**Hand-over after the visit: classroom robot car**

The customer distributes school supplies and bids each year for a regional education contract. The price is reopened at every round. They want a small two-wheeled robot car that pupils aged 9 to 14 program with the BBC micro:bit card they already own.

Volume is 20,000 a year. Factory cost should stay under 14 euros, without the card and cells.

What it must do:
- Follow a line of 20 mm black tape, avoid obstacles seen from 50 mm to 3 m, show coloured lights, play tunes and obey an infrared remote.
- Turn on the spot, and reach 0.2 m/s on a level desk with fresh cells.
- Stand on and drive up a 10 degree ramp.
- Fit a storage compartment 95 long, 90 wide and 80 mm high, card fitted.
- Weigh no more than 160 g, ready to run.
- Run at 4.5 V from ordinary dry cells, with no lithium pack. One set lasts a 45-minute lesson.
- Keep the card running when both motors start, even on weak cells.
- Survive a cell put in backwards.
- Take a 40 N push straight down on the card, as when a child pushes it or its USB plug home.

What it must fit:
- The card: 52 wide, 43 high, 1.6 mm thick, with 40 edge contacts a side at 1.27 mm pitch.
- Two of the customer's 3.3 V add-on modules, on four-way plugs at 2.5 mm pitch.

Pupils change cells and card without tools. A school technician changes a motor with hand tools and no soldering.

Our side: we have a toolroom, machining, plastics presses and a light assembly line with electrical test. Regular suppliers cover sheet metal, castings, springs, turned parts, rubber, loaded circuit boards, motors, fasteners and packaging.

# The design

**What the brief asks of the structure**

I budget 140 g, so the robot weighs 1.37 N. On the ramp each 33 mm wheel needs 1.37 × sin 10° × 16.5 / 2 = 2 mN m.

The hard case is the 40 N push, taken at the card's middle, where the USB plug goes in. The card stands 18 mm ahead of the axle and the front support 38.8 mm ahead. The front support takes 40 × 18 / 38.8 = 19 N, and each wheel 10.7 N.

**1. The circuit board is the chassis**

The robot needs a circuit board in any case. A moulded body around it would add a large mould, a piece and more screws, and the price aim rules that out. So one 1.6 mm FR4 board carries everything.

Under the push it bends most at the card, where it is 63 mm wide: 386 N mm over 26.9 mm³ gives 14 MPa, with about 0.1 mm of sag. The standard thickness is enough.

The nose is an arc of 45 mm radius. The 63 mm waist leaves 2.4 mm between board and tyre. Two ears ahead of the wheels each carry a foot, screwed on through a 2.3 mm hole.

**2. Two small gearmotors, end to end under the waist**

Driving each wheel separately lets the robot turn on the spot without a steering linkage. The common large plastic gearmotor weighs about 30 g against 10 g for an N20. Two of them would bring the robot to 180 g, so I take the N20.

The two motors lie in line, with 7 mm between their solder tags for the leads. Four stages of 35 to 11 teeth give 102.5:1.

| At each wheel | Torque |
|---|---|
| 10° ramp | 2 mN m |
| Tyre slips (0.54 N × 0.8 × 16.5 mm) | 7 mN m |
| Motor, running | 14 mN m |
| Motor, stalled | 55 mN m |

Against a wall the tyres slip before the motor stalls. At 157 rpm the wheel runs at 0.27 m/s.

The wheel overhangs on the motor shaft, which saves a separate bearing. The price is paid inside the gearbox, where the shaft ends in a 1 mm tail. In the push, 10.7 N acts 7.65 mm outside the front plate, and the middle plate answers 5.7 mm inside it with 14.4 N. Over 2.4 mm of tail that gives 34 N mm, or 350 MPa. Off centre one wheel takes up to twice the load, and a leaning robot stands on the tyre's outer edge, 9.9 mm from the front plate. That makes 2 × 350 × 9.9 / 7.65 = 906 MPa. The purchase specification therefore asks for an output shaft hardened to at least 45 HRC, which yields at about 1,200 MPa.

**3. Brackets that take up the motor's play**

A strap pulled down by screws would grip as hard as the assembler turns them. Instead, each moulded bracket seats on the board, and its floor leaves the motor 0.2 mm of play. Two small ribs stand 0.4 mm high, so they are crushed by 0.2 mm and press the gearbox against the board.

Two keys between the gearbox plates stop the motor sliding out. Two pegs locate the bracket and let it fit only one way round.

**4. Three AAA cells above the axle**

Three AA cells weigh about 69 g against 34.5 g for AAA, and would take the robot to 174 g. AAA it is, in a stock open holder, which costs no tooling.

The holder sits almost over the axle. The centre of mass then lies an estimated 8 mm ahead of the axle and 27 mm up, so the robot should stand to about 17° nose-up. The wheels carry about 79% of the weight, which gives them grip.

Ramps in the holder stand 0.4 mm proud of the plus studs. A cell's pip passes below them, but the flat end of a reversed cell stops short of the contact. The holder stands 0.7 mm off the board, over the 0.5 mm heads of the bracket screws.

**5. A ball under the nose, a foot under each ear**

A swivelling wheel kicks the nose sideways at each reversal, which spoils line following. A fixed skid drags and wears flat. A 12 mm steel ball rolls any way.

Four 3 mm balls carry it from above, so it doesn't rub under load in a plastic socket. The housing's lower opening is 11 mm, so the ball can't drop out. A 6 mm spacer brings the caster up to the board, whose height the motors set.

On wheels and ball alone, a push on the card more than about 20 mm off centre would tip the robot over the line from wheel to ball. A smooth foot under each ear catches it. The foot stands 0.7 mm off the desk, because each millimetre lets the card's top lean out 5 mm. A push on the card's corner then acts 4.4 + 3.5 = 8 mm outside that line, and the foot stands 13.5 mm outside it, so the foot takes 40 × 8 / 13.5 = 24 N. Over the 9 mm from card to foot, that bends the 15.5 mm wide ear with 33 MPa, which FR4 bears easily.

**6. Card upright, sensors on the nose**

The card stands in an upright edge socket just ahead of the holder, and pulls out by hand. An HC-SR04 ranging module stands at the front in a four-way header. It is cheap and covers 20 mm to 4 m.

Two reflective sensors under the nose are 26.8 mm apart, with 21.9 mm between their bodies, so they straddle the 20 mm tape. Two colour lamps, a buzzer and an infrared receiver fill the rest of the nose. Two side-entry sockets underneath take the add-on modules.

**7. A supply that rides through a motor start**

Both motors starting on weak cells may pull the supply down to an estimated 1.9 V. A plain regulator would reset the card. A step-up converter that works from 0.9 V holds 5 V, and a regulator makes 3.3 V from it. The motor bridges take the cell voltage directly.

The slide switch is rated 0.3 A and a start draws 1.2 A, so the switch only controls a transistor. A resettable fuse comes first after the battery plug, and a second transistor blocks reversed supply.

Motor leads run back between the motors to plugs under the tail. The battery leads drop behind the holder to a socket on top.

**How each piece is made**

At 20,000 robots a year, moulds pay for themselves on the small pieces. Most moulded walls have at least 0.5° of draft.
- Board: two-layer FR4 with white mask, routed. Inside corners of the outline have 1 mm radius for the cutter.
- Wheel hubs and caster spacer: moulded ABS.
- Tyres: pressed natural rubber.
- Motor brackets: moulded PA6-GF30, for stiffness under a lasting squeeze.
- Caster housing and cap: moulded acetal, which slides well on steel.
- Side feet: moulded acetal, cored from below.
- Bought: gearmotors with leads, battery holder, balls, screws, ranging module, sockets and electronic parts.

**Assembly**

1. Solder the card socket and battery socket, then the underside parts, then the leaded parts on top.
2. Lay each motor in its bracket, lift the pair to the board and drive two screws from above.
3. Plug in the motors.
4. Stack housing, ball, small balls, cap and spacer. Fix the stack with two long screws from above. Screw a foot under each ear, with the same screws as the brackets.
5. Screw the holder down over the bracket screws and plug it in.
6. Stretch the tyres onto the hubs and press the wheels on until the shaft meets the end of the bore.
7. Fit cells, card and ranging module, and test.

To change a motor, the technician takes out the card and cells, removes the holder, unplugs the motor and undoes two screws. The wheel pulls off. Crush ribs grip less the second time, so a new hub and bracket go with the new motor.

**Check against the brief**

| Target | Verdict |
|---|---|
| 95 × 90 × 80 mm | Met: 84 × 81 × 70 mm, over ranging cans, switch knob, tyres and USB socket |
| 160 g | Met on estimate: 140 g |
| Turn on the spot | Met |
| 0.2 m/s | To be tested; 0.27 m/s calculated without load |
| 10° ramp | To be tested, also over its top, which the feet brush; torque is ample, but a hard start uphill can lift the nose |
| 40 N push | To be tested from corner to corner, because of the shaft tail: 350 MPa at the card's middle and up to 906 MPa off centre, against about 1,200 MPa at yield. These sums leave out the sharp shoulder at the tail's root and repeated pushes: the shoulder needs a radius, and its fatigue has to be worked out before release. Near the corners a foot takes up to 24 N and keeps the robot from tipping over |
| 20 mm tape | To be tested |
| 50 mm to 3 m | Met by the module's rating |
| Lights, tunes, remote | Met |
| 4.5 V dry cells | Met |
| 45-minute lesson | To be tested; 0.3 to 0.6 A while running |
| No reset at a start | To be tested on weak cells |
| Reversed cell | Met: contact stays open |
| Card and two modules | Met: slot 52.3 × 1.9 mm with 40 contacts a side at 1.27 mm, and two four-way sockets at 2.5 mm |
| Cells and card without tools; motor without soldering | Met |
| 14 euros | Not costed; served by the board as chassis, the stock holder, the common motor and ranging module, and wheels without their own bearings |

Weak spots that remain:
- The line sensors end 15.5 mm above the floor, which weakens their signal. This stays open: the difference between tape and desk at that height has to be worked out, and if it is too small the sensors must sit lower, on spacers.
- A full-power start can lift the nose, on a 10° ramp from about 1.2 m/s². The teaching software must therefore take 0.3 s to reach full speed, which is 0.9 m/s².
- The top edge of a 10° ramp reaches up to 1.6 mm between wheels and ball, so the feet slide over it. The wheels then still carry about 63% of the weight.
- The ranging module hides most of the card's display from straight ahead. Pupils read it from above.
- The crush ribs will creep and lose some of their grip. How much is left must be established before the bracket's mould is released, and the ribs made larger if the motor works loose.
- The bracket screws lie under the battery holder, which makes a motor change longer.

design.py (build123d, millimetres) builds the pieces and their assembly, and ends with product, the parts list, where each made piece names the folder of its shop programs. Its other words: bodies: what moves as one, the first standing still; joins: how the copies of a body hold; joints: a tree, each at 0 in the pose drawn; holds_by: the pair that keeps a setting, or hand, or load; flexible: thin and springy; stops: copies that meet at the end of a range; couples: gears, screws, belts and cables; rolls: how it runs on the floor; cables: drawn only; order: each copy with the way it comes from, and how far; show: about six seconds of the product at work; along: threaded on before the wire is fixed; yearly: how many are made in a year; spec: the ratings, loads, sizes and flows of such a product; drives: what moves each axis. Part 1 of 2:

FILE: design.py
"""Two-wheel micro:bit classroom robot on a circuit-board chassis. The nose points to -y; the origin lies on the floor under the axle."""
from math import acos, cos, degrees, radians, sin, tan

from build123d import *


DRAFT, ROOT_R = 0.5, 0.4  # of moulded walls and their inside corners
SIDES = (-1, 1)  # the robot's right, then its left
UP = (Align.CENTER, Align.CENTER, Align.MIN)
DOWN = (Align.CENTER, Align.CENTER, Align.MAX)

# Wheel
TYRE_D, WHEEL_W, RIM_D = 33, 6.5, 28.5
TYRE_EDGE_R, TREAD_COUNT, TREAD_R = 1, 72, 0.4
TYRE_STRETCH = 0.7  # the outside keeps its size here, though stretching adds 0.6
RIDGE_H, RIDGE_W = 0.5, 2.4  # keeps the tyre on its rim
WINDOW_COUNT, WINDOW_IN, WINDOW_OUT, WINDOW_ANGLE = 3, 4.5, 11.3, 90
WINDOW_OUT_R, WINDOW_IN_R = 2.4, 1.4
SPOKE_POCKET_D, SPOKE_POCKET_AT, HUB_FACE_T = 4, 10.8, 1.6  # cored from behind
HUB_BOSS_D, HUB_BOSS_H, HUB_BORE, HUB_FLAT, LEAD_IN = 6, 2.9, 3.1, 2.56, 0.3
HUB_FLOOR, HUB_EYE_D = 0.9, 1.6  # the shaft's end stops on the floor round the eye, which bears about 130 N against a press of 60
CRUSH, CRUSH_R, CRUSH_FROM, CRUSH_RAMP, CRUSH_ANGLES = 0.1, 0.3, 1.6, 12, (90, 210, 330)  # ramped ribs in the bore, which the shaft flattens by that much

# N20 gearmotor
MOTOR_W, MOTOR_H, GEARBOX_L, CAN_L, CAN_T, END_CAP_L = 12, 10, 9, 15, 0.6, 1.5
SHAFT_D, SHAFT_FLAT, SHAFT_L, SHAFT_TAIL_D, FLAT_FROM, BUSH_D, BUSH_H = 3, 2.5, 10, 1, 1.2, 4, 0.7
PLATE_T, MID_PLATE_AT, POST_D, POST_AT, FACE_HOLES = 0.8, -6.1, 1.8, (4.3, -3.4), 9
MODULE, PINION_TEETH, WHEEL_TEETH, SHIFT, BACKLASH, STAGES = 0.15, 11, 35, 0.3, 0.04, 4
GEAR_PIN_D, GEAR_PIN_ANGLE, RUN_PLAY = 0.8, 38, 0.04
CLUSTER_AT, CLUSTER_L, GEAR_FACE = (-7.5, -5.2, -4.4), (3, 1.8, 3.4), (0.5, 0.7, 0.9)  # from the rotor on, each wheel wider for its torque
ROTOR_SHAFT_D, ARMATURE_D, ARMATURE_L, MAGNET_L, TAG_SPAN, TAG_L = 1, 7.6, 7, 9, 8, 2
MOTOR_X = 29.5
STAGE_RATIO = WHEEL_TEETH / PINION_TEETH
GEAR_CENTRES = MODULE * (PINION_TEETH + WHEEL_TEETH) / 2
GEAR_PIN_AT = (GEAR_CENTRES * cos(radians(GEAR_PIN_ANGLE)), GEAR_CENTRES * sin(radians(GEAR_PIN_ANGLE)))
AXLE_Z = TYRE_D / 2
HUB_X = MOTOR_X + SHAFT_L + HUB_FLOOR - WHEEL_W

# Fasteners
M2, M2_CLEAR, M2_L, SUNK_D = 2, 2.3, 6, 4.48
NUT_AF, NUT_H, NYLON_D, NYLON_H = 4, 1.6, 3.8, 0.6
TAPPER_L, TAPPER_HEAD_D, TAPPER_HEAD_H, PILOT_D = 14, 3.8, 1.66, 1.6
WAFER_L, WAFER_HEAD_D, WAFER_HEAD_H, WAFER_PITCH = 8, 4, 0.5, 0.6  # its head fits under the battery holder

# Motor bracket
BRACKET_L, BRACKET_WALL, BRACKET_FLOOR, BRACKET_EDGE_R, BRACKET_PLAY = 13.4, 1.4, 1.5, 2, 0.1
FLOOR_PLAY, RIB_R, RIB_L, RIB_SPAN = 0.2, 0.4, 2, 9.6  # two crush ribs on the floor, drawn as moulded, meet the gearbox's rear plate and press the motor against the board
BRACKET_HOLES, BOSS_D, BOSS_H, FLANGE_L, FLANGE_W, FLANGE_H = 17.2, 4.8, 6.6, 7.4, 18.2, 2
PEG_D, PEG_HOLE, PEG_IN, PEG_AT = 1.9, 2, 1.4, (-4.8, 7.6)  # both at the inner end, so that it fits one way round
KEY_H, KEY_LEAD, KEY_BACK, MOUTH = 0.45, 1, 0.2, 0.4
KEY_L = -MID_PLATE_AT - 2 * PLATE_T - 2 * BRACKET_PLAY
BRACKET_X = MOTOR_X - PLATE_T - BRACKET_PLAY + KEY_BACK - BRACKET_L / 2
CHANNEL_H = MOTOR_H + FLOOR_PLAY
RIB_AT = MOTOR_X - GEARBOX_L + PLATE_T / 2 - BRACKET_X
BRACKET_SCREWS = [(s * BRACKET_X, k * BRACKET_HOLES / 2) for s in SIDES for k in SIDES]
BRACKET_PEGS = [(s * (BRACKET_X + PEG_AT[0]), k * PEG_AT[1]) for s in SIDES for k in SIDES]

# Chassis board
BOARD_T, NOSE_R, WAIST_W, EAR_Y, EAR_TIP_R, ROUTER_R = 1.6, 45, 63, -18, 2.5, 1
DECK_END, DECK_CORNER_R, TAIL_R, TAIL_Y = 21, 3, 30, 5.5
EAR_HOLES = [(s * 35, -21.7) for s in SIDES]  # for the side feet's screws
BOARD_Z = AXLE_Z + MOTOR_H / 2
DECK_Z = BOARD_Z + BOARD_T
LEAD_OUT, SOLDER_D, SOLDER_H = 1.4, 1.6, 1  # clipped leads stand this far through the board, each in a cone of solder

# Side foot, which catches the robot when the card is pushed off centre
SIDE_FOOT_D, SIDE_FOOT_GAP, SIDE_FOOT_BOSS_H, SIDE_FOOT_CORE_D, SIDE_FOOT_EDGE_R = 6.4, 0.7, 7, 3, 0.6
SIDE_FOOT_L = BOARD_Z - SIDE_FOOT_GAP

# Ball caster; heights count from the ball's centre
CASTER_Y, BALL_D, BALL_PLAY, CASTER_D, CASTER_EAR_R, CASTER_BLEND_R = -38.8, 12, 0.15, 16.2, 2.4, 1.5
CASTER_HOLES = 16.5
CUP_BOTTOM, CUP_TOP, CUP_EAR_AT, CUP_EDGE_R, PILOT_DEPTH = -2.7, 8.5, 1.1, 1.5, 6.2
SLOT_W, SLOT_AT, SLOT_ANGLES = 2.5, 3.9, (45, 135, 225, 315)
ROLLER_D, ROLLER_ANGLE = 3, 46
CAP_T = 1
BALL_HEADROOM = 0.5  # the small balls carry the load, whatever the moulding's scatter
PLUG_D, PLUG_AT, CAP_CORE_D, CAP_FLOOR, SPIGOT_H, SPIGOT_PLAY, SPACER_BORE = 12.1, 6.25, 7.4, 1.5, 0.8, 0.2, 11
BALL_Z = BALL_D / 2
SPACER_H = BOARD_Z - BALL_Z - CUP_TOP - CAP_T
ROLLER_OUT, ROLLER_UP = ((BALL_D + ROLLER_D) / 2 * f(radians(ROLLER_ANGLE)) for f in (cos, sin))
ROLLERS = [(ROLLER_OUT * cos(radians(a)), ROLLER_OUT * sin(radians(a)), ROLLER_UP) for a in SLOT_ANGLES]
CASTER_SCREWS = [(s * CASTER_HOLES / 2, CASTER_Y) for s in SIDES]

# Stock battery holder for three AAA cells (IEC LR03)
CELL_D, CELL_L, CELL_PITCH = 10.3, 44.3, 11.2
TRAY_L, TRAY_H, TRAY_Y, TRAY_CORNER_R, END_T, SIDE_T, FLOOR_T = 52.4, 12.3, 2.8, 4, 1.6, 1.1, 1.5
SIDE_H, SIDE_L, FINGER_L, FINGER_H = 9.6, 42, 20, 6.9
RECESS_D, RECESS_DEPTH, GROOVE_W, GROOVE_H, TRAY_EDGE_R = 8.4, 0.6, 1, 4.6, 0.6
WIRE_NOTCH_W, WIRE_NOTCH_H, WIRE_NOTCH_AT, DIMPLE_D, DIMPLE_AT = 3, 1.5, 6.8, 1.8, 3.6
DIVIDER_L, DIVIDER_T, DIVIDER_H = 34, 1, 3
LIP_OVER, LIP_UP, CLIP_L, CLIP_T = 0.3, 2.2, 8, 0.5  # lips on the side walls and on the dividers' clips reach over each cell
RAMP_W, RAMP_UP, RAMP_LAND, RAMP_PROUD = 3, 2.9, 0.4, 0.4  # leads the plus pip onto its stud, and keeps a reversed cell off it
FOOT_H, FOOT_D, FOOT_AT, TRAY_BOSS_D, TRAY_SCREW_AT, HEAD_SUNK = 0.7, 3, (16, 14), 6, (10, 12.5), 0.4
CONTACT_T, CONTACT_D, CONTACT_HOLE, LUG_W, LUG_L, LUG_HOLE, LUG_ANGLE = 0.3, 5.6, 2.6, 3.1, 4.6, 1, 45
EYELET_D, EYELET_BORE, STAR_D, STAR_T, PETAL_W, PETAL_COUNT = 2.5, 1.7, 4.8, 0.35, 1.1, 6
STUD_D, STUD_TIP_D, STUD_H, EYELET_HOLLOW = 4.8, 2.4, 0.7, 0.6
SPRING_D, SPRING_TIP_D, SPRING_WIRE, SPRING_COILS = 7.5, 4.5, 0.5, 3.5  # nickel-plated steel, 9 long when free, 0.95 N/mm and 0.06 ohm
SPRING_PRESS = 0.2  # drawn this far into the cell; from its free length it presses with 5 N
TRAY_W = 3 * CELL_PITCH + 2 * SIDE_T
TRAY_Z = DECK_Z + FOOT_H
CELL_UP = FLOOR_T + CELL_D / 2
BAY_END = TRAY_L / 2 - END_T
EYELET_GRIP = CONTACT_T + END_T - RECESS_DEPTH
SPRING_FITTED = 2 * (BAY_END - CONTACT_T) - STUD_H - CELL_L
BAYS = [(-CELL_PITCH, -1), (0, 1), (CELL_PITCH, -1)]  # each bay's y in the tray, and the side of its plus pole
TRAY_HOLES = [(s * TRAY_SCREW_AT[0], s * TRAY_SCREW_AT[1]) for s in SIDES]
TRAY_SCREWS = [(x, y + TRAY_Y) for x, y in TRAY_HOLES]

# micro:bit and its 80-way edge socket
CARD_W, CARD_H, CARD_T, CARD_R, CARD_Y, CARD_LIFT = 52, 43, 1.6, 3, -18, 2.9
EDGE_PITCH, EDGE_WAYS, FINGER_TOP, GOLD_T = 1.27, 40, 5.5, 0.03
RING_D, RING_PAD_D, RING_UP, RING_WAYS = 4, 5.2, 7.2, (-17, -9, 0, 9, 17)
MATRIX_PITCH, MATRIX_UP, BUTTON_X, BUTTON_UP, RESET_AT = 4, 21, 20.3, 22, (-9.3, 39.7)
BUTTON_W, BUTTON_H, KEY_D, KEY_OUT = 6, 3.3, 3.4, 1.4
SOCKET_L, SOCKET_W, SOCKET_H, SOCKET_PLAY, TAIL_L, TAIL_T, TINE_W = 56.6, 5, 9.3, 0.15, 1.1, 0.2, 0.5
TINE_AT, TINE_PRESS = 1.3, 0.15

# HC-SR04 ranging module and its header
SONAR_W, SONAR_H, SONAR_T, SONAR_Y, SONAR_HOLES, SONAR_HOLE_D = 45, 20, 1.2, -35, (41.6, 16.6), 1.8
CAN_D, CAN_H, CAN_SPAN, CAN_MOUTH, MESH_AT, MESH_T, MESH_PITCH = 16, 12, 26, 13, 11.2, 0.2, 0.9
CRYSTAL_UP, PIN_ROW, PIN_BACK, PIN_DROP = 7, -8.4, 4, 7
PITCH, PIN_W, PIN_GRIP, HEADER_H = 2.54, 0.64, 0.05, 8.5
HEADER_Y = SONAR_Y + SONAR_T + PIN_BACK
SONAR_VIA_D, SONAR_VIAS = 0.5, [(-18.3, 8.3), (-20.4, 5.9), (-21, -6.3), (3.8, -0.6), (6.8, -8.3)]
SONAR_Z = DECK_Z + HEADER_H + PITCH / 2 - PIN_ROW

# Leaded parts on the chassis board
LEAD_W, LEAD_HOLE, PIN_HOLE, PH_HOLE = 0.5, 0.9, 1.1, 0.85  # square leads, 0.71 and 0.91 across their corners
LAMP_D, LAMP_L, LAMP_FLANGE_D, LAMP_FLANGE_T, LAMP_BEND, LAMP_AT = 8, 11, 9.4, 1.8, 1.6, (26.3, -23.6)
BUZZER_D, BUZZER_H, BUZZER_PIN_D, NOSE_PAIR_AT = 9, 5.5, 0.6, (12, -32.6)
EYE_D, EYE_H, EYE_FLANGE_D = 5, 7.6, 5.8
SENSOR_W, SENSOR_L, SENSOR_H, SENSOR_AT = 4.9, 6.4, 6, (13.4, -39.5)
PORT_W, PORT_L, PORT_H, PORT_ANGLE, PORT_OUT = 12.4, 7.9, 4.9, 33.5, 38  # takes a Molex 5264 plug
PORT_LEAD_OUT = 0.9  # clipped short, since the outermost lead lies under a lamp
PH_W, PH_T, PH_L, PH_PITCH, PH_MOUTH, PH_DEPTH, PH_FLANGE = 5.9, 4.8, 6, 2, (4.9, 3.4), 4.8, 2  # JST PH
SM4_W, SM4_T, SM4_FOOT, SM4_TAIL, SM4_TABS = 7.9, 5, 0.6, 4.5, (3.4, -0.75)  # its surface-mount socket
MOTOR_SOCKET_AT, BATTERY_SOCKET_AT = (4, 25.5), (16, 23.4)  # the battery socket's unfused tails lie covered, under the holder
SWITCH_L, SWITCH_W, SWITCH_H, SWITCH_TRAVEL, KNOB_W, KNOB_L = 8.6, 4.4, 4.7, 2, 2, 4  # SK12D07
SWITCH_LEG, SWITCH_LEG_HOLE = (0.35, 1.1), 1.5  # flat tabs of its steel case
SWITCH_ANGLE, SWITCH_OUT = 20, 26.5  # on the tail's rim
MOTOR_LEAD_D, BATTERY_LEAD_D = 0.9, 1


def row(count, pitch):
    return [((k - (count - 1) / 2) * pitch, 0) for k in range(count)]


LAMP_PINS, EYE_PINS, BUZZER_PINS = row(4, 1.5), row(3, PITCH), row(2, 4)
HEADER_PINS, PORT_PINS, PH_PINS = row(4, PITCH), row(4, 2.5), row(2, PH_PITCH)
SENSOR_PINS = [(-1.27, 1.4), (1.27, 1.4), (1.27, -1.4), (-1.27, -1.4)]
SWITCH_PINS, SWITCH_LEGS = row(3, 2), row(2, 8.2)


def on_top(x, y, turn=0):
    return Location((x, y, DECK_Z), (0, 0, turn))


def beneath(x, y, turn=0):
    return Location((x, y, BOARD_Z), (0, 0, turn)) * Rot(0, 180, 0)


LAMPS = [on_top(s * LAMP_AT[0], LAMP_AT[1]) for s in SIDES]
BUZZER = on_top(-NOSE_PAIR_AT[0], NOSE_PAIR_AT[1], 90)
EYE = on_top(*NOSE_PAIR_AT)
HEADER = on_top(0, HEADER_Y)
SWITCH = on_top(0, TAIL_Y, -SWITCH_ANGLE) * Pos(0, SWITCH_OUT)
BATTERY_SOCKET = on_top(*BATTERY_SOCKET_AT)
SENSORS = [beneath(s * SENSOR_AT[0], SENSOR_AT[1]) for s in SIDES]
PORTS = [beneath(s * PORT_OUT * sin(radians(PORT_ANGLE)), -PORT_OUT * cos(radians(PORT_ANGLE)), s * PORT_ANGLE) for s in SIDES]
MOTOR_SOCKETS = [beneath(s * MOTOR_SOCKET_AT[0], MOTOR_SOCKET_AT[1]) for s in SIDES]


def spots(place, pins):
    """Where a part's leads go through the chassis board."""
    return [tuple((place * Pos(x, y)).position)[:2] for x, y in pins]


LEADED = [(LAMPS, LAMP_PINS, LEAD_HOLE), ([BUZZER], BUZZER_PINS, LEAD_HOLE), ([EYE], EYE_PINS, LEAD_HOLE), (SENSORS, SENSOR_PINS, LEAD_HOLE),
          ([HEADER], HEADER_PINS, PIN_HOLE), (PORTS, PORT_PINS, PIN_HOLE), (MOTOR_SOCKETS, PH_PINS, PH_HOLE),
          ([SWITCH], SWITCH_PINS, LEAD_HOLE), ([SWITCH], SWITCH_LEGS, SWITCH_LEG_HOLE)]


def lean(height):
    """How far a drafted wall leans over that height."""
    return height * tan(radians(DRAFT))


def at_height(z):
    return Plane.XY.offset(z)


# ---------------------------------------------------------------- made pieces

def board_outline():
    with BuildSketch() as outline:
        Circle(NOSE_R)
        split(bisect_by=Plane.XZ.offset(-EAR_Y))
        fillet(outline.vertices().group_by(Axis.Y)[-1], EAR_TIP_R)
        with Locations((0, EAR_Y)):
            Rectangle(WAIST_W, DECK_END - EAR_Y, align=(Align.CENTER, Align.MIN))
        fillet(outline.vertices().group_by(Axis.Y)[-1], DECK_CORNER_R)
        with Locations((0, TAIL_Y)):
            Circle(TAIL_R)
        notches = [v for v in outline.vertices() if abs(v.Y - EAR_Y) < 0.01 and abs(v.X) < WAIST_W / 2 + 0.01]
        roots = [v for v in outline.vertices() if abs(v.Y - DECK_END) < 0.01 and abs(v.X) < WAIST_W / 2 - DECK_CORNER_R - 0.01]
        fillet(notches + roots, ROUTER_R)
    return outline.sketch


def make_chassis_board():
    with BuildPart() as board:
        extrude(board_outline(), BOARD_T)
        with BuildSketch():
            with Locations(*BRACKET_SCREWS, *TRAY_SCREWS, *CASTER_SCREWS, *EAR_HOLES):
                Circle(M2_CLEAR / 2)
            with Locations(*BRACKET_PEGS):
                Circle(PEG_HOLE / 2)
            for places, pins, hole in LEADED:
                with Locations(*[spot for place in places for spot in spots(place, pins)]):
                    Circle(hole / 2)
        extrude(amount=BOARD_T, mode=Mode.SUBTRACT)
    return board.part


def d_section(d, over_flat):
    with BuildSketch() as section:
        Circle(d / 2)
        with Locations((0, over_flat - d / 2)):
            Rectangle(d, d, align=(Align.CENTER, Align.MIN), mode=Mode.SUBTRACT)
    return section.sketch


def hub_bore():
    """For the N20's 3 mm D-shaft: the flat drives, and three crush ribs grip."""
    with BuildSketch() as bore:
        add(d_section(HUB_BORE, HUB_FLAT))
        for angle, face in zip(CRUSH_ANGLES, (SHAFT_FLAT - SHAFT_D / 2, SHAFT_D / 2, SHAFT_D / 2)):
            with PolarLocations(face - CRUSH + CRUSH_R, 1, angle):
                Circle(CRUSH_R, mode=Mode.SUBTRACT)
    return bore.sketch


def hub_window():
    with BuildSketch() as window:
        with BuildLine():
            outer = CenterArc((0, 0), WINDOW_OUT, -WINDOW_ANGLE / 2, WINDOW_ANGLE)
            inner = CenterArc((0, 0), WINDOW_IN, -WINDOW_ANGLE / 2, WINDOW_ANGLE)
            Line(outer @ 0, inner @ 0)
            Line(outer @ 1, inner @ 1)
        make_face()
        fillet(window.vertices().group_by(Axis.X)[-1], WINDOW_OUT_R)
        fillet(window.vertices().group_by(Axis.X)[0], WINDOW_IN_R)
    return window.sketch


def make_wheel_hub():
    """The inner face lies on z = 0. It is pressed on until the shaft's end meets the floor of the bore; the boss then clears the gearbox's bush by 0.8."""
    with BuildPart() as hub:
        with BuildSketch(Plane.XZ) as section:
            rim, a, b = RIM_D / 2, (WHEEL_W - RIDGE_W) / 2, (WHEEL_W + RIDGE_W) / 2
            Polygon((0, -HUB_BOSS_H), (HUB_BOSS_D / 2, -HUB_BOSS_H), (HUB_BOSS_D / 2, 0), (rim - LEAD_IN, 0), (rim, LEAD_IN), (rim, a),
                    (rim + RIDGE_H, a + LEAD_IN), (rim + RIDGE_H, b - LEAD_IN), (rim, b), (rim, WHEEL_W - LEAD_IN), (rim - LEAD_IN, WHEEL_W), (0, WHEEL_W), align=None)
            fillet(section.vertices().sort_by_distance((HUB_BOSS_D / 2, 0))[0], 2 * ROOT_R)
        revolve(axis=Axis.Z)
        for k in range(WINDOW_COUNT):
            extrude(at_height(WHEEL_W) * Rot(0, 0, k * 360 / WINDOW_COUNT) * hub_window(), WHEEL_W, dir=(0, 0, -1), taper=2 * DRAFT, mode=Mode.SUBTRACT)
        face = hub.faces().sort_by(Axis.Z)[-1]
        fillet([edge for wire in face.inner_wires() for edge in wire.edges()], 0.4)
        with PolarLocations(SPOKE_POCKET_AT, WINDOW_COUNT, 180 / WINDOW_COUNT):
            depth = WHEEL_W - HUB_FACE_T
            Cone(SPOKE_POCKET_D / 2, SPOKE_POCKET_D / 2 - 2 * lean(depth), depth, align=UP, mode=Mode.SUBTRACT)
        extrude(at_height(-HUB_BOSS_H) * hub_bore(), HUB_BOSS_H + WHEEL_W - HUB_FLOOR, mode=Mode.SUBTRACT)
        extrude(at_height(CRUSH_FROM) * d_section(HUB_BORE, HUB_FLAT), 1, taper=CRUSH_RAMP, mode=Mode.SUBTRACT)
        with Locations((0, 0, WHEEL_W)):
            CounterSinkHole(HUB_EYE_D / 2, HUB_EYE_D / 2 + LEAD_IN, HUB_FLOOR, counter_sink_angle=90)
        mouth = 2 * lean(HUB_BOSS_H + CRUSH_FROM)
        extrude(at_height(-HUB_BOSS_H) * d_section(HUB_BORE + mouth, HUB_FLAT + mouth), HUB_BOSS_H + CRUSH_FROM, taper=DRAFT, mode=Mode.SUBTRACT)
        chamfer(hub.faces().sort_by(Axis.Z)[0].inner_wires()[0].edges(), LEAD_IN)
    return hub.part


def make_tyre():
    """Centred on z = 0, and a little smaller inside than the rim that it is stretched over."""
    with BuildPart() as tyre:
        with BuildSketch(Plane.XZ) as section:
            seat, half = (RIM_D - TYRE_STRETCH) / 2, WHEEL_W / 2
            Polygon((seat, -half), (TYRE_D / 2, -half), (TYRE_D / 2, half), (seat, half), (seat, RIDGE_W / 2), (seat + RIDGE_H, RIDGE_W / 2 - LEAD_IN),
                    (seat + RIDGE_H, LEAD_IN - RIDGE_W / 2), (seat, -RIDGE_W / 2), align=None)
            fillet(section.vertices().group_by(Axis.X)[-1], TYRE_EDGE_R)
        revolve(axis=Axis.Z)
        with BuildSketch():
            with PolarLocations(TYRE_D / 2, TREAD_COUNT, 180 / TREAD_COUNT):
                Circle(TREAD_R)
        extrude(amount=WHEEL_W, both=True, mode=Mode.SUBTRACT)
    return tyre.part


def bracket_channel():
    """For the N20's 12 x 10 section, with a chamfered mouth."""
    half = MOTOR_W / 2 + BRACKET_PLAY
    wide = half + lean(CHANNEL_H - MOUTH)
    with BuildSketch(Plane.YZ) as channel:
        side = [(wide + MOUTH, 0), (wide, MOUTH), (half, CHANNEL_H)]
        Polygon(*side, *[(-y, z) for y, z in reversed(side)], align=None)
        fillet(channel.vertices().group_by(Axis.Y)[-1], ROOT_R)
    return channel.sketch


def bracket_key():
    """It stands on the floor, two thirds in the wall, and its tip tapers to find the gap between two gearbox plates."""
    height = CHANNEL_H - 2 * MOUTH - KEY_LEAD
    with BuildPart() as key:
        with BuildSketch(at_height(CHANNEL_H)):
            Rectangle(KEY_L, 3 * KEY_H)
        extrude(amount=-height, taper=DRAFT)
        extrude(key.faces().sort_by(Axis.Z)[0], KEY_LEAD, taper=30)
    return key.part


def make_motor_bracket():
    """The board lies on z = 0. Two pegs locate the bracket, its screws seat the rim and bosses on the board, and two crush ribs take up the motor's play."""
    with BuildPart() as bracket:
        with BuildSketch():
            Rectangle(BRACKET_L, MOTOR_W + 2 * (BRACKET_PLAY + BRACKET_WALL + lean(CHANNEL_H)))
        extrude(amount=CHANNEL_H + BRACKET_FLOOR, taper=DRAFT)
        fillet(bracket.edges().filter_by(Axis.X).group_by(Axis.Z)[-1], BRACKET_EDGE_R)
        with BuildSketch():
            SlotCenterToCenter(BRACKET_HOLES, BOSS_D, rotation=90)
        extrude(amount=BOSS_H, taper=2 * DRAFT)
        with BuildSketch():
            with Locations((LEAD_IN - BRACKET_L / 2, 0)):
                RectangleRounded(FLANGE_L, FLANGE_W, 1, align=(Align.MIN, Align.CENTER))
        extrude(amount=FLANGE_H, taper=2 * DRAFT)
        extrude(bracket_channel(), BRACKET_L, both=True, mode=Mode.SUBTRACT)
        with Locations(((BRACKET_L - KEY_L) / 2 - KEY_BACK, 0)):
            with GridLocations(0, MOTOR_W + 2 * BRACKET_PLAY + KEY_H, 1, 2):
                add(bracket_key())
        with Locations(*[(RIB_AT, s * RIB_SPAN / 2, CHANNEL_H) for s in SIDES]):
            Cylinder(RIB_R, RIB_L, rotation=(0, 90, 0))
        with Locations(*[(PEG_AT[0], s * PEG_AT[1]) for s in SIDES]):
            Cylinder(PEG_D / 2, PEG_IN, align=DOWN)
        chamfer(bracket.edges().group_by(Axis.Z)[0], LEAD_IN)
        with Locations(*[(0, s * BRACKET_HOLES / 2) for s in SIDES]):
            Cylinder(PILOT_D / 2, BOSS_H, align=UP, mode=Mode.SUBTRACT)
            Cone(M2_CLEAR / 2, PILOT_D / 2, 2 * LEAD_IN, align=UP, mode=Mode.SUBTRACT)
    return bracket.part


def make_side_foot():
    """The board lies on z = 0, and the rounded rim points to the desk. The core from below meets the screw's pilot hole."""
    with BuildPart() as foot:
        Cone(SIDE_FOOT_D / 2, SIDE_FOOT_D / 2 - lean(SIDE_FOOT_L), SIDE_FOOT_L, align=UP)
        fillet(foot.edges().sort_by(Axis.Z)[-1], SIDE_FOOT_EDGE_R)
        Cylinder(PILOT_D / 2, SIDE_FOOT_L, align=UP, mode=Mode.SUBTRACT)
        Cone(M2_CLEAR / 2, PILOT_D / 2, 2 * LEAD_IN, align=UP, mode=Mode.SUBTRACT)
        with Locations((0, 0, SIDE_FOOT_BOSS_H)):
            depth = SIDE_FOOT_L - SIDE_FOOT_BOSS_H
            Cone(SIDE_FOOT_CORE_D / 2, SIDE_FOOT_CORE_D / 2 + lean(depth), depth, align=UP, mode=Mode.SUBTRACT)
    return foot.part


def caster_outline():
    with BuildSketch() as outline:
        Circle(CASTER_D / 2)
        with GridLocations(CASTER_HOLES, 0, 2, 1):
            Circle(CASTER_EAR_R)
        fillet([v for v in outline.vertices() if abs(v.Y) > 0.1], CASTER_BLEND_R)
    return outline.sketch


def caster_cup_outside():
    with BuildPart() as cup:
        with Locations((0, 0, CUP_BOTTOM)):
            Cone(CASTER_D / 2 - lean(CUP_TOP - CUP_BOTTOM), CASTER_D / 2 - lean(CUP_TOP - CUP_EAR_AT), CUP_EAR_AT - CUP_BOTTOM, align=UP)
        fillet(cup.edges().sort_by(Axis.Z)[0], CUP_EDGE_R)
        extrude(at_height(CUP_TOP) * caster_outline(), CUP_TOP - CUP_EAR_AT, dir=(0, 0, -1), taper=DRAFT)
    return cup.part


def make_caster_housing():
    """About the ball's centre. The ball goes in from above and can't pass the lip; each small ball sits against the edges of a slot."""
    seat = BALL_D / 2 + BALL_PLAY
    with BuildPart() as housing:
        add(caster_cup_outside())
        Sphere(seat, mode=Mode.SUBTRACT)
        Cone(seat, seat + lean(CUP_TOP), CUP_TOP, align=UP, mode=Mode.SUBTRACT)
        with Locations((0, 0, CUP_TOP)):
            Cone(seat, seat + LEAD_IN, LEAD_IN, align=DOWN, mode=Mode.SUBTRACT)
        for angle in SLOT_ANGLES:
            with BuildSketch(Plane.YZ.rotated((0, 0, angle))):
                flare = SLOT_W / 2 + 2 * lean(CUP_TOP - SLOT_AT)
                Polygon((-SLOT_W / 2, SLOT_AT), (SLOT_W / 2, SLOT_AT), (flare, CUP_TOP), (-flare, CUP_TOP), align=None)
            extrude(amount=CASTER_D, mode=Mode.SUBTRACT)
        with Locations(*[(x, 0, CUP_TOP) for x, _ in CASTER_SCREWS]):
            Cylinder(PILOT_D / 2, PILOT_DEPTH, align=DOWN, mode=Mode.SUBTRACT)
            Cone(PILOT_D / 2, M2_CLEAR / 2, 2 * LEAD_IN, align=DOWN, mode=Mode.SUBTRACT)
    return housing.part


def make_caster_cap():
    """About the ball's centre. Its plug enters the housing and seats the small balls; its spigot centres the spacer."""
    with BuildPart() as cap:
        extrude(at_height(CUP_TOP) * caster_outline(), CAP_T)
        with Locations((0, 0, PLUG_AT)):
            Cone(PLUG_D / 2 - LEAD_IN, PLUG_D / 2, CUP_TOP - PLUG_AT, align=UP)
        with Locations((0, 0, CUP_TOP + CAP_T)):
            spigot = (SPACER_BORE - SPIGOT_PLAY) / 2
            Cone(spigot, spigot - LEAD_IN, SPIGOT_H, align=UP)
        with Locations((0, 0, PLUG_AT + CAP_FLOOR)):
            Cone(CAP_CORE_D / 2 - LEAD_IN, CAP_CORE_D / 2, CUP_TOP + CAP_T + SPIGOT_H - PLUG_AT - CAP_FLOOR, align=UP, mode=Mode.SUBTRACT)
        Sphere(BALL_D / 2 + BALL_HEADROOM, mode=Mode.SUBTRACT)
        with Locations(*ROLLERS):
            Sphere(ROLLER_D / 2 + RUN_PLAY / 2, mode=Mode.SUBTRACT)
        with Locations(*[(x, 0, CUP_TOP) for x, _ in CASTER_SCREWS]):
            Cylinder(M2_CLEAR / 2, CAP_T, align=UP, mode=Mode.SUBTRACT)
    return cap.part


def spacer_outside():
    with BuildPart() as spacer:
        extrude(caster_outline(), SPACER_H, taper=DRAFT)
    return spacer.part


def make_caster_spacer():
    with BuildPart() as spacer:
        add(spacer_outside())
        Cone(SPACER_BORE / 2, SPACER_BORE / 2 - lean(SPACER_H), SPACER_H, align=UP, mode=Mode.SUBTRACT)
        with GridLocations(CASTER_HOLES, 0, 2, 1):
            Cone(M2_CLEAR / 2 + lean(SPACER_H), M2_CLEAR / 2, SPACER_H, align=UP, mode=Mode.SUBTRACT)
    return spacer.part


# ---------------------------------------------------------------- bought: battery holder

def tray_end_cuts():
    """Recesses, eyelet holes, grooves and wire notch of the tray's -x end."""
    face = Plane.YZ.offset(-TRAY_L / 2)
    with BuildPart() as cuts:
        with BuildSketch(face):
            with Locations((0, CELL_UP)):
                with GridLocations(CELL_PITCH, 0, 3, 1):
                    Circle(RECESS_D / 2)
                with GridLocations(CELL_PITCH, 0, 2, 1):
                    SlotOverall(GROOVE_H, GROOVE_W, rotation=90)
            with Locations((DIMPLE_AT, FLOOR_T + DIMPLE_D / 4)):
                Circle(DIMPLE_D / 2)
        extrude(amount=RECESS_DEPTH)
        with BuildSketch(face):
            with Locations(*[(y, CELL_UP) for y, _ in BAYS]):
                Circle(CONTACT_HOLE / 2)
            with Locations((WIRE_NOTCH_AT, FLOOR_T)):
                Rectangle(WIRE_NOTCH_W, WIRE_NOTCH_H, align=(Align.CENTER, Align.MIN))
        extrude(amount=END_T + lean(CELL_UP))
    return cuts.part


def make_battery_tray():
    """The floor's underside lies on z = 0. The leads leave by the slots between side and end walls."""
    with BuildPart() as tray:
        with BuildSketch(Plane.YZ) as end:
            Trapezoid(TRAY_W, TRAY_H, 90 - DRAFT, align=(Align.CENTER, Align.MIN))
            fillet(end.vertices().group_by(Axis.Y)[-1], TRAY_CORNER_R)
        extrude(amount=TRAY_L / 2, both=True)
        fillet([edge for face in tray.faces().filter_by(Axis.X) for edge in face.edges() if edge.center().Z > 0.1], TRAY_EDGE_R)
        with BuildSketch(Plane.XZ):
            low, high = BAY_END - lean(CELL_UP - FLOOR_T), BAY_END + lean(TRAY_H - CELL_UP)
            half = [(FINGER_L / 2 - LEAD_IN, FINGER_H), (FINGER_L / 2, SIDE_H), (SIDE_L / 2 - LEAD_IN, SIDE_H), (SIDE_L / 2, FLOOR_T), (low, FLOOR_T), (high, TRAY_H)]
            Polygon(*half, *[(-x, z) for x, z in reversed(half)], align=None)
        extrude(amount=TRAY_W, both=True, mode=Mode.SUBTRACT)
        with BuildSketch(Plane.YZ) as trough:
            inner = TRAY_W / 2 - SIDE_T
            Polygon((-inner, FLOOR_T), (inner, FLOOR_T), (inner + lean(TRAY_H), TRAY_H), (-inner - lean(TRAY_H), TRAY_H), align=None)
            fillet(trough.vertices().group_by(Axis.Y)[0], ROOT_R)
        extrude(amount=SIDE_L / 2 + 1, both=True, mode=Mode.SUBTRACT)
        with BuildSketch(at_height(FLOOR_T)):
            with GridLocations(0, CELL_PITCH, 1, 2):
                Rectangle(DIVIDER_L, DIVIDER_T)
        extrude(amount=DIVIDER_H, taper=2 * DRAFT)
        lip, crest = CELL_D / 2 - LIP_OVER, CELL_UP + LIP_UP
        with BuildSketch(Plane.YZ):
            head = CELL_PITCH / 2 - lip
            side = [(CLIP_T / 2, FLOOR_T), (CLIP_T / 2, crest - 0.8), (head, crest), (CLIP_T / 2, SIDE_H)]
            with GridLocations(CELL_PITCH, 0, 2, 1):
                Polygon(*side, *[(-y, z) for y, z in reversed(side)], align=None)
        clips = extrude(amount=CLIP_L / 2, both=True, mode=Mode.PRIVATE)
        with GridLocations(DIVIDER_L - CLIP_L - 1, 0, 2, 1):
            add(clips)
        with BuildSketch(Plane.YZ):
            Polygon((inner + SIDE_T / 2, CELL_UP - 0.8), (inner + SIDE_T / 2, SIDE_H), (inner - 0.2, SIDE_H), (CELL_PITCH + lip, crest), align=None)
            mirror(about=Plane.YZ)
        lips = extrude(amount=(SIDE_L - FINGER_L) / 4 - 2 * LEAD_IN, both=True, mode=Mode.PRIVATE)
        with GridLocations((SIDE_L + FINGER_L) / 2, 0, 2, 1):
            add(lips)
        for y, plus in BAYS:
            with BuildSketch(Plane.XZ.offset(-y)):
                face, foot = BAY_END - CONTACT_T - STUD_H - RAMP_PROUD, CELL_UP + RAMP_UP
                ramp = [(face, foot), (BAY_END + LEAD_IN, foot), (BAY_END + LEAD_IN, TRAY_H), (BAY_END, TRAY_H), (face, foot + RAMP_LAND)]
                Polygon(*[(plus * x, z) for x, z in ramp[::plus]], align=None)
            extrude(amount=RAMP_W / 2, both=True)
        with GridLocations(2 * FOOT_AT[0], 2 * FOOT_AT[1], 2, 2):
            Cylinder(FOOT_D / 2, FOOT_H, align=DOWN)
        with Locations(*TRAY_HOLES):
            Cylinder(TRAY_BOSS_D / 2, FOOT_H, align=DOWN)
        with Locations(*[(x, y, FLOOR_T - HEAD_SUNK) for x, y in TRAY_HOLES]):
            CounterSinkHole(M2_CLEAR / 2, SUNK_D / 2, counter_sink_angle=90)
        with PolarLocations(0, 2):
            add(tray_end_cuts(), mode=Mode.SUBTRACT)
    return tray.part


def make_link_strip():
    with BuildPart() as strip:
        with BuildSketch():
            SlotCenterToCenter(CELL_PITCH, CONTACT_D)
            with GridLocations(CELL_PITCH, 0, 2, 1):
                Circle(CONTACT_HOLE / 2, mode=Mode.SUBTRACT)
        extrude(amount=CONTACT_T)
    return strip.part


def make_solder_tag():
    with BuildPart() as tag:
        with BuildSketch() as blank:
            Circle(CONTACT_D / 2)
            with Locations((LUG_L / 2, 0)):
                SlotCenterToCenter(LUG_L, LUG_W)
            fillet([v for v in blank.vertices() if 0 < v.X < CONTACT_D / 2], 0.5)
            Circle(CONTACT_HOLE / 2, mode=Mode.SUBTRACT)
            with Locations((LUG_L, 0)):
                Circle(LUG_HOLE / 2, mode=Mode.SUBTRACT)
        extrude(amount=CONTACT_T)
    return tag.part


def make_eyelet(grip):
    """The coned stud stands on z = 0; the hollow tail is split into a star on the outside of the end wall."""
    with BuildPart() as eyelet:
        Cone(STUD_D / 2, STUD_TIP_D / 2, STUD_H, align=UP)
        Cylinder(EYELET_D / 2, grip + STAR_T, align=DOWN)
        with BuildSketch(at_height(-grip)):
            for k in range(PETAL_COUNT // 2):
                SlotOverall(STAR_D, PETAL_W, rotation=k * 360 / PETAL_COUNT)
        extrude(amount=-STAR_T)
        with Locations((0, 0, EYELET_HOLLOW - grip)):
            Cylinder(EYELET_BORE / 2, EYELET_HOLLOW + STAR_T, align=DOWN, mode=Mode.SUBTRACT)
    return eyelet.part


def make_cell_spring():
    """A conical coil. Its base winds in to an eye, which is riveted under the eyelet's head."""
    wire, top = SPRING_WIRE / 2, SPRING_FITTED + SPRING_PRESS - SPRING_WIRE / 2
    eye, base, tip = CONTACT_HOLE / 2 + wire, SPRING_D / 2 - wire, SPRING_TIP_D / 2 - wire
    rows = [(0, eye, wire), (0.75, eye, wire), (1.5, base, wire), (1.5 + SPRING_COILS, tip, top), (2 + SPRING_COILS, tip - SPRING_WIRE, top)]  # turns, radius, height
    way = [Vector(rows[0][1], 0, wire)]
    for start, end in zip(rows, rows[1:]):
        steps = round(12 * (end[0] - start[0]))
        for k in range(1, steps + 1):
            turns, r, z = (a + (b - a) * k / steps for a, b in zip(start, end))
            way.append(Vector(r, 0, z).rotate(Axis.Z, 360 * turns))
    with BuildPart() as spring:
        with BuildLine():
            coil = Spline(*way)
        with BuildSketch(Plane(coil @ 0, z_dir=coil % 0)):
            Circle(wire)
        sweep()
    return spring.part


# ---------------------------------------------------------------- bought: N20 gearmotor, face on z = 0 and shaft along +z

def spur_gear(teeth, shift):
    """Involute teeth of 20 degrees; one points along the line of centres."""
    pitch = MODULE * teeth / 2
    base, tip, root = pitch * cos(radians(20)), pitch + MODULE * (1 + shift), pitch - MODULE * (1.25 - shift)
    involute = lambda angle: degrees(tan(angle) - angle)
    at_base = 90 / teeth + degrees((shift * MODULE * tan(radians(20)) - BACKLASH / 4) / pitch) + involute(radians(20))
    half = lambda r: at_base - involute(acos(min(base / r, 1)))
    point = lambda r, angle: (r * cos(radians(angle)), r * sin(radians(angle)))
    edges, flank = [], (root, (root + tip) / 2, tip)
    for k in range(teeth):
        a = GEAR_PIN_ANGLE + k * 360 / teeth
        rise, fall = [point(r, a - half(r)) for r in flank], [point(r, a + half(r)) for r in reversed(flank)]
        edges += [Edge.make_three_point_arc(*rise), Edge.make_line(rise[-1], fall[0]), Edge.make_three_point_arc(*fall),
                  Edge.make_line(fall[-1], point(root, a + 360 / teeth - half(root)))]
    return Face(Wire(edges))


def can_section(inset):
    with BuildSketch() as section:
        Circle(MOTOR_W / 2 - inset)
        Rectangle(MOTOR_W, MOTOR_H - 2 * inset, mode=Mode.INTERSECT)
    return section.sketch


def make_gearbox_frame():
    with BuildPart() as frame:
        for z in (-PLATE_T, MID_PLATE_AT, -GEARBOX_L):
            with BuildSketch(at_height(z)):
                RectangleRounded(MOTOR_W, MOTOR_H, 0.6)
            extrude(amount=PLATE_T)
        with Locations(POST_AT, (-POST_AT[0], -POST_AT[1])):
            Cylinder(POST_D / 2, GEARBOX_L, align=DOWN)
        Cylinder(BUSH_D / 2, BUSH_H, align=UP)
        Cylinder((SHAFT_D + RUN_PLAY) / 2, 2 * PLATE_T, mode=Mode.SUBTRACT)
        with GridLocations(FACE_HOLES, 0, 2, 1):
            Cylinder(0.8, PLATE_T, align=DOWN, mode=Mode.SUBTRACT)
        with Locations((0, 0, -GEARBOX_L)):
            Cylinder(BUSH_D / 2, PLATE_T, align=UP, mode=Mode.SUBTRACT)
        with Locations((0, 0, MID_PLATE_AT)):
            Cylinder((SHAFT_TAIL_D + RUN_PLAY) / 2, PLATE_T, align=UP, mode=Mode.SUBTRACT)
            with Locations(GEAR_PIN_AT):
                Cylinder(1.2, PLATE_T, align=UP, mode=Mode.SUBTRACT)
        with Locations(GEAR_PIN_AT):
            Cylinder(GEAR_PIN_D / 2, GEARBOX_L, align=DOWN)
            Cylinder(0.65, -CLUSTER_AT[2] - CLUSTER_L[2] - 2 * RUN_PLAY, align=DOWN)
            with Locations((0, 0, -GEARBOX_L)):
                Cylinder(0.65, GEARBOX_L + CLUSTER_AT[0] - 2 * RUN_PLAY, align=UP)
    return frame.part


def make_gear_cluster(stage):
    with BuildPart() as cluster:
        extrude(spur_gear(WHEEL_TEETH, -SHIFT), GEAR_FACE[stage])
        extrude(spur_gear(PINION_TEETH, SHIFT), CLUSTER_L[stage])
        Cylinder(((GEAR_PIN_D, SHAFT_TAIL_D, GEAR_PIN_D)[stage] + RUN_PLAY) / 2, CLUSTER_L[stage], align=UP, mode=Mode.SUBTRACT)
    return cluster.part


def make_output_shaft():
    """The second cluster runs loose on its short tail, which a 40 N push bends with 350 MPa at the card's middle and up to 906 MPa off centre."""
    back = CLUSTER_AT[1] + CLUSTER_L[1] + 2 * RUN_PLAY
    with BuildPart() as shaft:
        extrude(at_height(back) * spur_gear(WHEEL_TEETH, -SHIFT), -back - PLATE_T - 2 * RUN_PLAY)
        Cylinder(SHAFT_TAIL_D / 2, -MID_PLATE_AT, align=DOWN)
        with Locations((0, 0, back)):
            Cylinder(SHAFT_D / 2, SHAFT_L - back, align=UP)
        chamfer(shaft.edges().sort_by(Axis.Z)[-1], 0.2)
        with Locations((0, SHAFT_FLAT - SHAFT_D / 2, FLAT_FROM)):
            Box(SHAFT_D, SHAFT_D, SHAFT_L, align=(Align.CENTER, Align.MIN, Align.MIN), mode=Mode.SUBTRACT)
    return shaft.part


def make_motor_can():
    length = CAN_L - END_CAP_L
    with BuildPart() as can:
        extrude(at_height(-GEARBOX_L) * can_section(0), -length)
        extrude(at_height(-GEARBOX_L - CAN_T) * can_section(CAN_T), -length, mode=Mode.SUBTRACT)
        with Locations((0, 0, -GEARBOX_L)):
            Cylinder(BUSH_D / 2, 2 * PLATE_T)
            Cylinder((ROTOR_SHAFT_D + RUN_PLAY) / 2, 2 * PLATE_T, mode=Mode.SUBTRACT)
        for s in SIDES:
            with BuildSketch(Plane.XZ.offset(s * MOTOR_H / 2)):
                with Locations((0, -GEARBOX_L - CAN_L / 3)):
                    with GridLocations(4, 0, 2, 1):
                        SlotOverall(4, 0.8, rotation=90)
            extrude(amount=-s * 0.2, mode=Mode.SUBTRACT)
    return can.part


def make_motor_magnet():
    with BuildPart() as magnet:
        with BuildSketch():
            Circle(MOTOR_W / 2 - CAN_T)
            Circle(ARMATURE_D / 2 + 0.2, mode=Mode.SUBTRACT)
            Rectangle(MOTOR_W, ARMATURE_D - 0.6, align=(Align.MIN, Align.CENTER), mode=Mode.INTERSECT)
        extrude(amount=MAGNET_L / 2, both=True)
    return magnet.part


ARMATURE_AT = -GEARBOX_L - 6
MOTOR_BACK = -GEARBOX_L - CAN_L


def make_motor_rotor():
    """Shaft, three wound poles, commutator and pinion."""
    with BuildPart() as rotor:
        with BuildSketch(at_height(ARMATURE_AT)):
            Circle(ARMATURE_D / 2)
            Circle(ARMATURE_D / 2 - 0.6, mode=Mode.SUBTRACT)
            with PolarLocations(ARMATURE_D / 2, 3, 60):
                Rectangle(2, 1.2, mode=Mode.SUBTRACT)
            with PolarLocations(1.7, 3):
                Rectangle(3.4, 1.2)
        extrude(amount=ARMATURE_L / 2, both=True)
        with Locations((0, 0, ARMATURE_AT)):
            with PolarLocations(1.9, 3):
                Box(1.8, 2.8, ARMATURE_L + 2)
        with Locations((0, 0, MOTOR_BACK - 0.5)):
            Cylinder(ROTOR_SHAFT_D / 2, CLUSTER_AT[0] - MOTOR_BACK + 0.5, align=UP)
        with Locations((0, 0, MOTOR_BACK + END_CAP_L + 2 * RUN_PLAY)):
            Cylinder(1.1, 2.5, align=UP)
        extrude(at_height(PLATE_T - GEARBOX_L + 2 * RUN_PLAY) * spur_gear(PINION_TEETH, SHIFT), 1.6)
    return rotor.part


def make_motor_end_cap():
    """With the rear bush, two brushes and their solder tags."""
    with BuildPart() as cap:
        extrude(at_height(MOTOR_BACK) * can_section(0), END_CAP_L)
        with Locations((0, 0, MOTOR_BACK)):
            Cylinder(2.5, 1.2, align=DOWN)
            with GridLocations(TAG_SPAN, 0, 2, 1):
                Box(0.3, 1.4, TAG_L, align=DOWN)
            Cylinder((ROTOR_SHAFT_D + RUN_PLAY) / 2, 2 * END_CAP_L, mode=Mode.SUBTRACT)
        with Locations((0, 0, MOTOR_BACK + END_CAP_L)):
            with PolarLocations(0, 2):
                with Locations((TAG_SPAN / 2, 1.2)):
                    Box(1.2, 1.2, 2, align=UP)
                with Locations((1.5, 1.2, 0.8)):
                    Box(5, 0.16, 1, align=UP)
    return cap.part


# ---------------------------------------------------------------- bought: micro:bit, front on z = 0 and contact edge on y = 0

RINGS = [(way * EDGE_PITCH, RING_UP) for way in RING_WAYS]
EDGE_X = [x for x, _ in row(EDGE_WAYS, EDGE_PITCH)]


def make_card():
    with BuildPart() as card:
        with BuildSketch():
            RectangleRounded(CARD_W, CARD_H, CARD_R, align=(Align.CENTER, Align.MIN))
            with Locations(*RINGS):
                Circle(RING_D / 2 + 2 * GOLD_T, mode=Mode.SUBTRACT)
            for x, y, d in ((24.7, BUTTON_UP, 1), (3.6, 41.4, 1.1), (2.4, 38.8, 0.7)):
                with Locations((-x, y), (x, y)):
                    Circle(d / 2, mode=Mode.SUBTRACT)
        extrude(amount=-CARD_T)
        # Processor, USB interface, their crystals, compass and accelerometer
        for x, y, w, h in ((15.5, 31.5, 6, 6), (-14.5, 29, 5, 5), (23.5, 33.5, 2.5, 3.2), (-20.5, 28, 3.2, 2.5), (21.5, 17.5, 2, 2), (21.5, 12.5, 3, 3)):
            with Locations((x, y, -CARD_T)):
                Box(w, h, 0.9, align=DOWN)
    return card.part


def make_card_contacts():
    """Five plated rings with their wide pads, and twenty narrow fingers."""
    wide = 4 * EDGE_PITCH - 0.3
    with BuildPart() as contacts:
        for z in (0, -CARD_T - GOLD_T):
            with BuildSketch(at_height(z)):
                with Locations(*RINGS):
                    Circle(RING_PAD_D / 2)
                    Rectangle(wide, RING_UP - 1, align=(Align.CENTER, Align.MAX))
                with Locations(*[(x, FINGER_TOP) for x in EDGE_X if all(abs(x - ring) > wide / 2 for ring, _ in RINGS)]):
                    Rectangle(0.9, FINGER_TOP - 2, align=(Align.CENTER, Align.MAX))
            extrude(amount=GOLD_T)
        with Locations(*RINGS):
            Cylinder(RING_D / 2 + 2 * GOLD_T, CARD_T, align=DOWN)
            Cylinder(RING_D / 2, 4 * CARD_T, mode=Mode.SUBTRACT)
    return contacts.part


def make_card_matrix():
    with BuildPart() as matrix:
        with Locations((0, MATRIX_UP)):
            with GridLocations(MATRIX_PITCH, MATRIX_PITCH, 5, 5):
                Box(0.9, 2, 0.3, align=UP)
                Box(0.9, 1.2, 0.7, align=UP)
    return matrix.part


def make_card_button():
    with BuildPart() as button:
        Box(BUTTON_W, BUTTON_W, BUTTON_H, align=UP)
        with GridLocations(4.4, 4.4, 2, 2):
            Cylinder(0.55, BUTTON_H + 0.6, align=UP)
    return button.part


def make_card_button_frame():
    """The steel cover and the four solder legs."""
    with BuildPart() as frame:
        with BuildSketch(at_height(BUTTON_H)):
            Rectangle(BUTTON_W - 0.2, BUTTON_W - 0.2)
            Circle(KEY_D / 2 + 0.1, mode=Mode.SUBTRACT)
            with GridLocations(4.4, 4.4, 2, 2):
                Circle(0.55, mode=Mode.SUBTRACT)
        extrude(amount=0.2)
        with GridLocations(4.5, BUTTON_W + 1.2, 2, 2):
            Box(0.8, 1.2, 0.8, align=UP)
    return frame.part


def make_card_button_key():
    with BuildPart() as key:
        with Locations((0, 0, BUTTON_H)):
            Cone(KEY_D / 2, KEY_D / 2 - 0.15, KEY_OUT, align=UP)
        fillet(key.edges().sort_by(Axis.Z)[-1], 0.3)
    return key.part


def make_card_usb():
    """Micro-B socket; its mouth stands just above the card's top edge."""
    with BuildPart() as usb:
        with BuildSketch(Plane.XZ.offset(-CARD_H - 1.2)) as shell:
            with Locations((0, -CARD_T)):
                Rectangle(7.5, 2.5, align=(Align.CENTER, Align.MAX))
            chamfer(shell.vertices().group_by(Axis.Y)[-1], 0.8)
        extrude(amount=5.6)
        offset(amount=-0.3, openings=usb.faces().sort_by(Axis.Y)[-1])
        with Locations((0, CARD_H - 2, -CARD_T - 1.5)):
            Box(5, 4.6, 0.6)
    return usb.part


def make_card_battery_socket():
    with BuildPart() as socket:
        with Locations((-19, CARD_H - 0.3, -CARD_T - 2.75)):
            Box(7.9, PH_L, 5.5, align=(Align.CENTER, Align.MAX, Align.CENTER))
            Box(PH_MOUTH[0], PH_DEPTH, PH_MOUTH[1], align=(Align.CENTER, Align.MAX, Align.CENTER), mode=Mode.SUBTRACT)
            with Locations(*[(x, -1) for x, _ in PH_PINS]):
                Box(LEAD_W, PH_DEPTH - 1, LEAD_W, align=(Align.CENTER, Align.MAX, Align.CENTER))
    return socket.part


# ---------------------------------------------------------------- bought: HC-SR04, front on z = 0

def make_sonar_board():
    with BuildPart() as board:
        with BuildSketch():
            Rectangle(SONAR_W, SONAR_H)
            with GridLocations(*SONAR_HOLES, 2, 2):
                Circle(SONAR_HOLE_D / 2, mode=Mode.SUBTRACT)
            with Locations(*[(x, PIN_ROW) for x, _ in HEADER_PINS]):
                Circle(PIN_HOLE / 2, mode=Mode.SUBTRACT)
            with Locations(*SONAR_VIAS):
                Circle(SONAR_VIA_D / 2, mode=Mode.SUBTRACT)
        extrude(amount=-SONAR_T)
    return board.part


def make_sonar_chips():
    """Amplifier, controller, driver and the pin strip's insulator"""
    with BuildPart() as chips:
        with Locations((0, 1.5, -SONAR_T)):
            with GridLocations(15, 0, 3, 1):
                Box(3.9, 8.7, 1.5, align=DOWN)
        with BuildSketch(at_height(-SONAR_T)):
            with Locations((0, PIN_ROW)):
                Rectangle(4 * PITCH, PITCH)
                with Locations(*HEADER_PINS):
                    Rectangle(PIN_W, PIN_W, mode=Mode.SUBTRACT)
        extrude(amount=-PITCH)
    return chips.part

def make_sonar_pins():
    with BuildPart() as pins:
        with Locations(*[(x, PIN_ROW) for x, _ in HEADER_PINS]):
            with Locations((0, 0, LEAD_OUT)):
                Box(PIN_W, PIN_W, LEAD_OUT + SONAR_T + PIN_BACK + PIN_W / 2, align=DOWN)
            with Locations((0, 0, -SONAR_T - PIN_BACK)):
                Box(PIN_W, PIN_DROP, PIN_W, align=(Align.CENTER, Align.MAX, Align.CENTER))
    return pins.part


def make_sonar_transducer():
    """An aluminium can with a rolled lip, and the resonator cone inside."""
    r, mouth = CAN_D / 2, CAN_MOUTH / 2
    with BuildPart() as can:
        with BuildSketch(Plane.XZ) as section:
            Polygon((0, 0), (r + 0.15, 0), (r + 0.15, 0.9), (r, 1.1), (r, CAN_H), (mouth, CAN_H), (mouth, MESH_AT + MESH_T), (r - 0.6, MESH_AT + MESH_T),
                    (r - 0.6, 2), (4.5, 2), (4.5, 4.5), (0.8, 4.5), (3.6, 7), (3.3, 7), (0, 5), align=None)
            fillet(section.vertices().group_by(Axis.Y)[-1].sort_by(Axis.X)[-1], 0.7)
        revolve(axis=Axis.Z)
    return can.part


def make_sonar_mesh():
    with BuildPart() as mesh:
        with BuildSketch(at_height(MESH_AT)):
            Circle(CAN_D / 2 - 0.6)
            grid = GridLocations(MESH_PITCH, MESH_PITCH, 15, 15).locations
            with Locations(*[Rot(0, 0, 45) * place for place in grid if place.position.length < CAN_MOUTH / 2]):
                Rectangle(MESH_PITCH / 2, MESH_PITCH / 2, mode=Mode.SUBTRACT)
        extrude(amount=MESH_T)
    return mesh.part


def make_sonar_crystal():
    with BuildPart() as crystal:
        with BuildSketch():
            SlotOverall(10.2, 3.8)
        extrude(amount=3.5)
        fillet(crystal.edges().group_by(Axis.Z)[-1], 0.4)
        with BuildSketch():
            SlotOverall(11.2, 4.7)
        extrude(amount=0.6)
    return crystal.part


# ---------------------------------------------------------------- bought: parts on the chassis board, standing on z = 0

def leads(pins, section=(LEAD_W, LEAD_W), up=0.0, out=LEAD_OUT):
    with BuildPart() as wires:
        with Locations(*[(x, y, up) for x, y in pins]):
            Box(*section, up + BOARD_T + out, align=DOWN)
    return wires.part


def make_socket_contacts():
    """Two rows of sprung strips: a tail on the board, a stem in the wall and a nose that presses on the card."""
    tip, nose = SOCKET_W / 2 + TAIL_L, CARD_T / 2 + GOLD_T - TINE_PRESS
    face = [(TINE_AT, 4.6), (nose, 6), (nose, 6.5), (TINE_AT - 0.1, 7.4)]
    with BuildPart() as contact:
        with BuildSketch(Plane.YZ):
            Polygon((TINE_AT, 0), (tip, 0), (tip, TAIL_T), (TINE_AT + TAIL_T, TAIL_T), *[(y + TAIL_T, z) for y, z in face], *reversed(face), align=None)
        extrude(amount=TINE_W / 2, both=True)
    return Compound([Location((x, 0, 0), (0, 0, turn)) * contact.solid() for x in EDGE_X for turn in (0, 180)])


def make_card_socket():
    """The slot takes the micro:bit's 52 x 1.6 edge; the contacts stand in a channel on each side of it."""
    with BuildPart() as socket:
        with BuildSketch():
            RectangleRounded(SOCKET_L, SOCKET_W, 1)
        extrude(amount=SOCKET_H)
        with Locations((0, 0, CARD_LIFT)):
            Box(CARD_W + 2 * SOCKET_PLAY, CARD_T + 2 * SOCKET_PLAY, SOCKET_H, align=UP, mode=Mode.SUBTRACT)
        chamfer(socket.faces().sort_by(Axis.Z)[-1].inner_wires()[0].edges(), 0.4)
        with BuildSketch(Plane.YZ):
            Rectangle(SOCKET_W, TAIL_T, align=(Align.CENTER, Align.MIN))
            Rectangle(2 * (TINE_AT + TAIL_T), SOCKET_H - 1.5, align=(Align.CENTER, Align.MIN))
            Rectangle(2 * TINE_AT, CARD_LIFT, align=(Align.CENTER, Align.MIN), mode=Mode.SUBTRACT)
        extrude(amount=(EDGE_X[-1] + TINE_W / 2), both=True, mode=Mode.SUBTRACT)
    return socket.part


def make_sonar_header():
    """Four ways at 2.54 pitch for 0.64 square pins, which stop on its floor."""
    with BuildPart() as header:
        Box(4 * PITCH, PITCH, HEADER_H, align=UP)
        with Locations(*[(x, 0, HEADER_H) for x, _ in HEADER_PINS]):
            Box(PIN_W - PIN_GRIP, PIN_W - PIN_GRIP, PIN_DROP - PITCH / 2, align=DOWN, mode=Mode.SUBTRACT)
        chamfer([edge for wire in header.faces().sort_by(Axis.Z)[-1].inner_wires() for edge in wire.edges()], 0.4)
        add(leads(HEADER_PINS, (PIN_W, PIN_W)))
    return header.part


def make_lamp():
    """It lies on the board and shines toward -y; the leads are bent down behind the flange."""
    axis = LAMP_FLANGE_D / 2
    back = Plane.XZ.offset(LAMP_BEND).shift_origin((0, -LAMP_BEND, axis))
    with BuildPart() as lamp:
        with Locations(back):
            Cylinder(LAMP_FLANGE_D / 2, LAMP_FLANGE_T, align=UP)
            Cylinder(LAMP_D / 2, LAMP_L - LAMP_D / 2, align=UP)
            with Locations((0, 0, LAMP_L - LAMP_D / 2)):
                Sphere(LAMP_D / 2, arc_size1=0, align=UP)
            with Locations(*LAMP_PINS):
                Box(LEAD_W, LEAD_W, LAMP_BEND + LEAD_W / 2, align=DOWN)
            with Locations((-LAMP_D / 2 - 0.1, 0)):
                Box(1, LAMP_FLANGE_D, LAMP_FLANGE_T, align=(Align.MAX, Align.CENTER, Align.MIN), mode=Mode.SUBTRACT)
        add(leads(LAMP_PINS, up=axis))
    return lamp.part


def make_buzzer():
    with BuildPart() as buzzer:
        Cylinder(BUZZER_D / 2, BUZZER_H, align=UP)
        fillet(buzzer.edges().sort_by(Axis.Z)[-1], 0.4)
        with Locations((0, 0, BUZZER_H)):
            Cylinder(1, 1.5, align=DOWN, mode=Mode.SUBTRACT)
        with Locations(*BUZZER_PINS):
            Cylinder(BUZZER_PIN_D / 2, BOARD_T + LEAD_OUT, align=DOWN)
    return buzzer.part


def make_remote_receiver():
    with BuildPart() as eye:
        Cylinder(EYE_D / 2, EYE_H, align=UP)
        fillet(eye.edges().sort_by(Axis.Z)[-1], 2)
        Cylinder(EYE_FLANGE_D / 2, 1.2, align=UP)
        add(leads(EYE_PINS))
    return eye.part
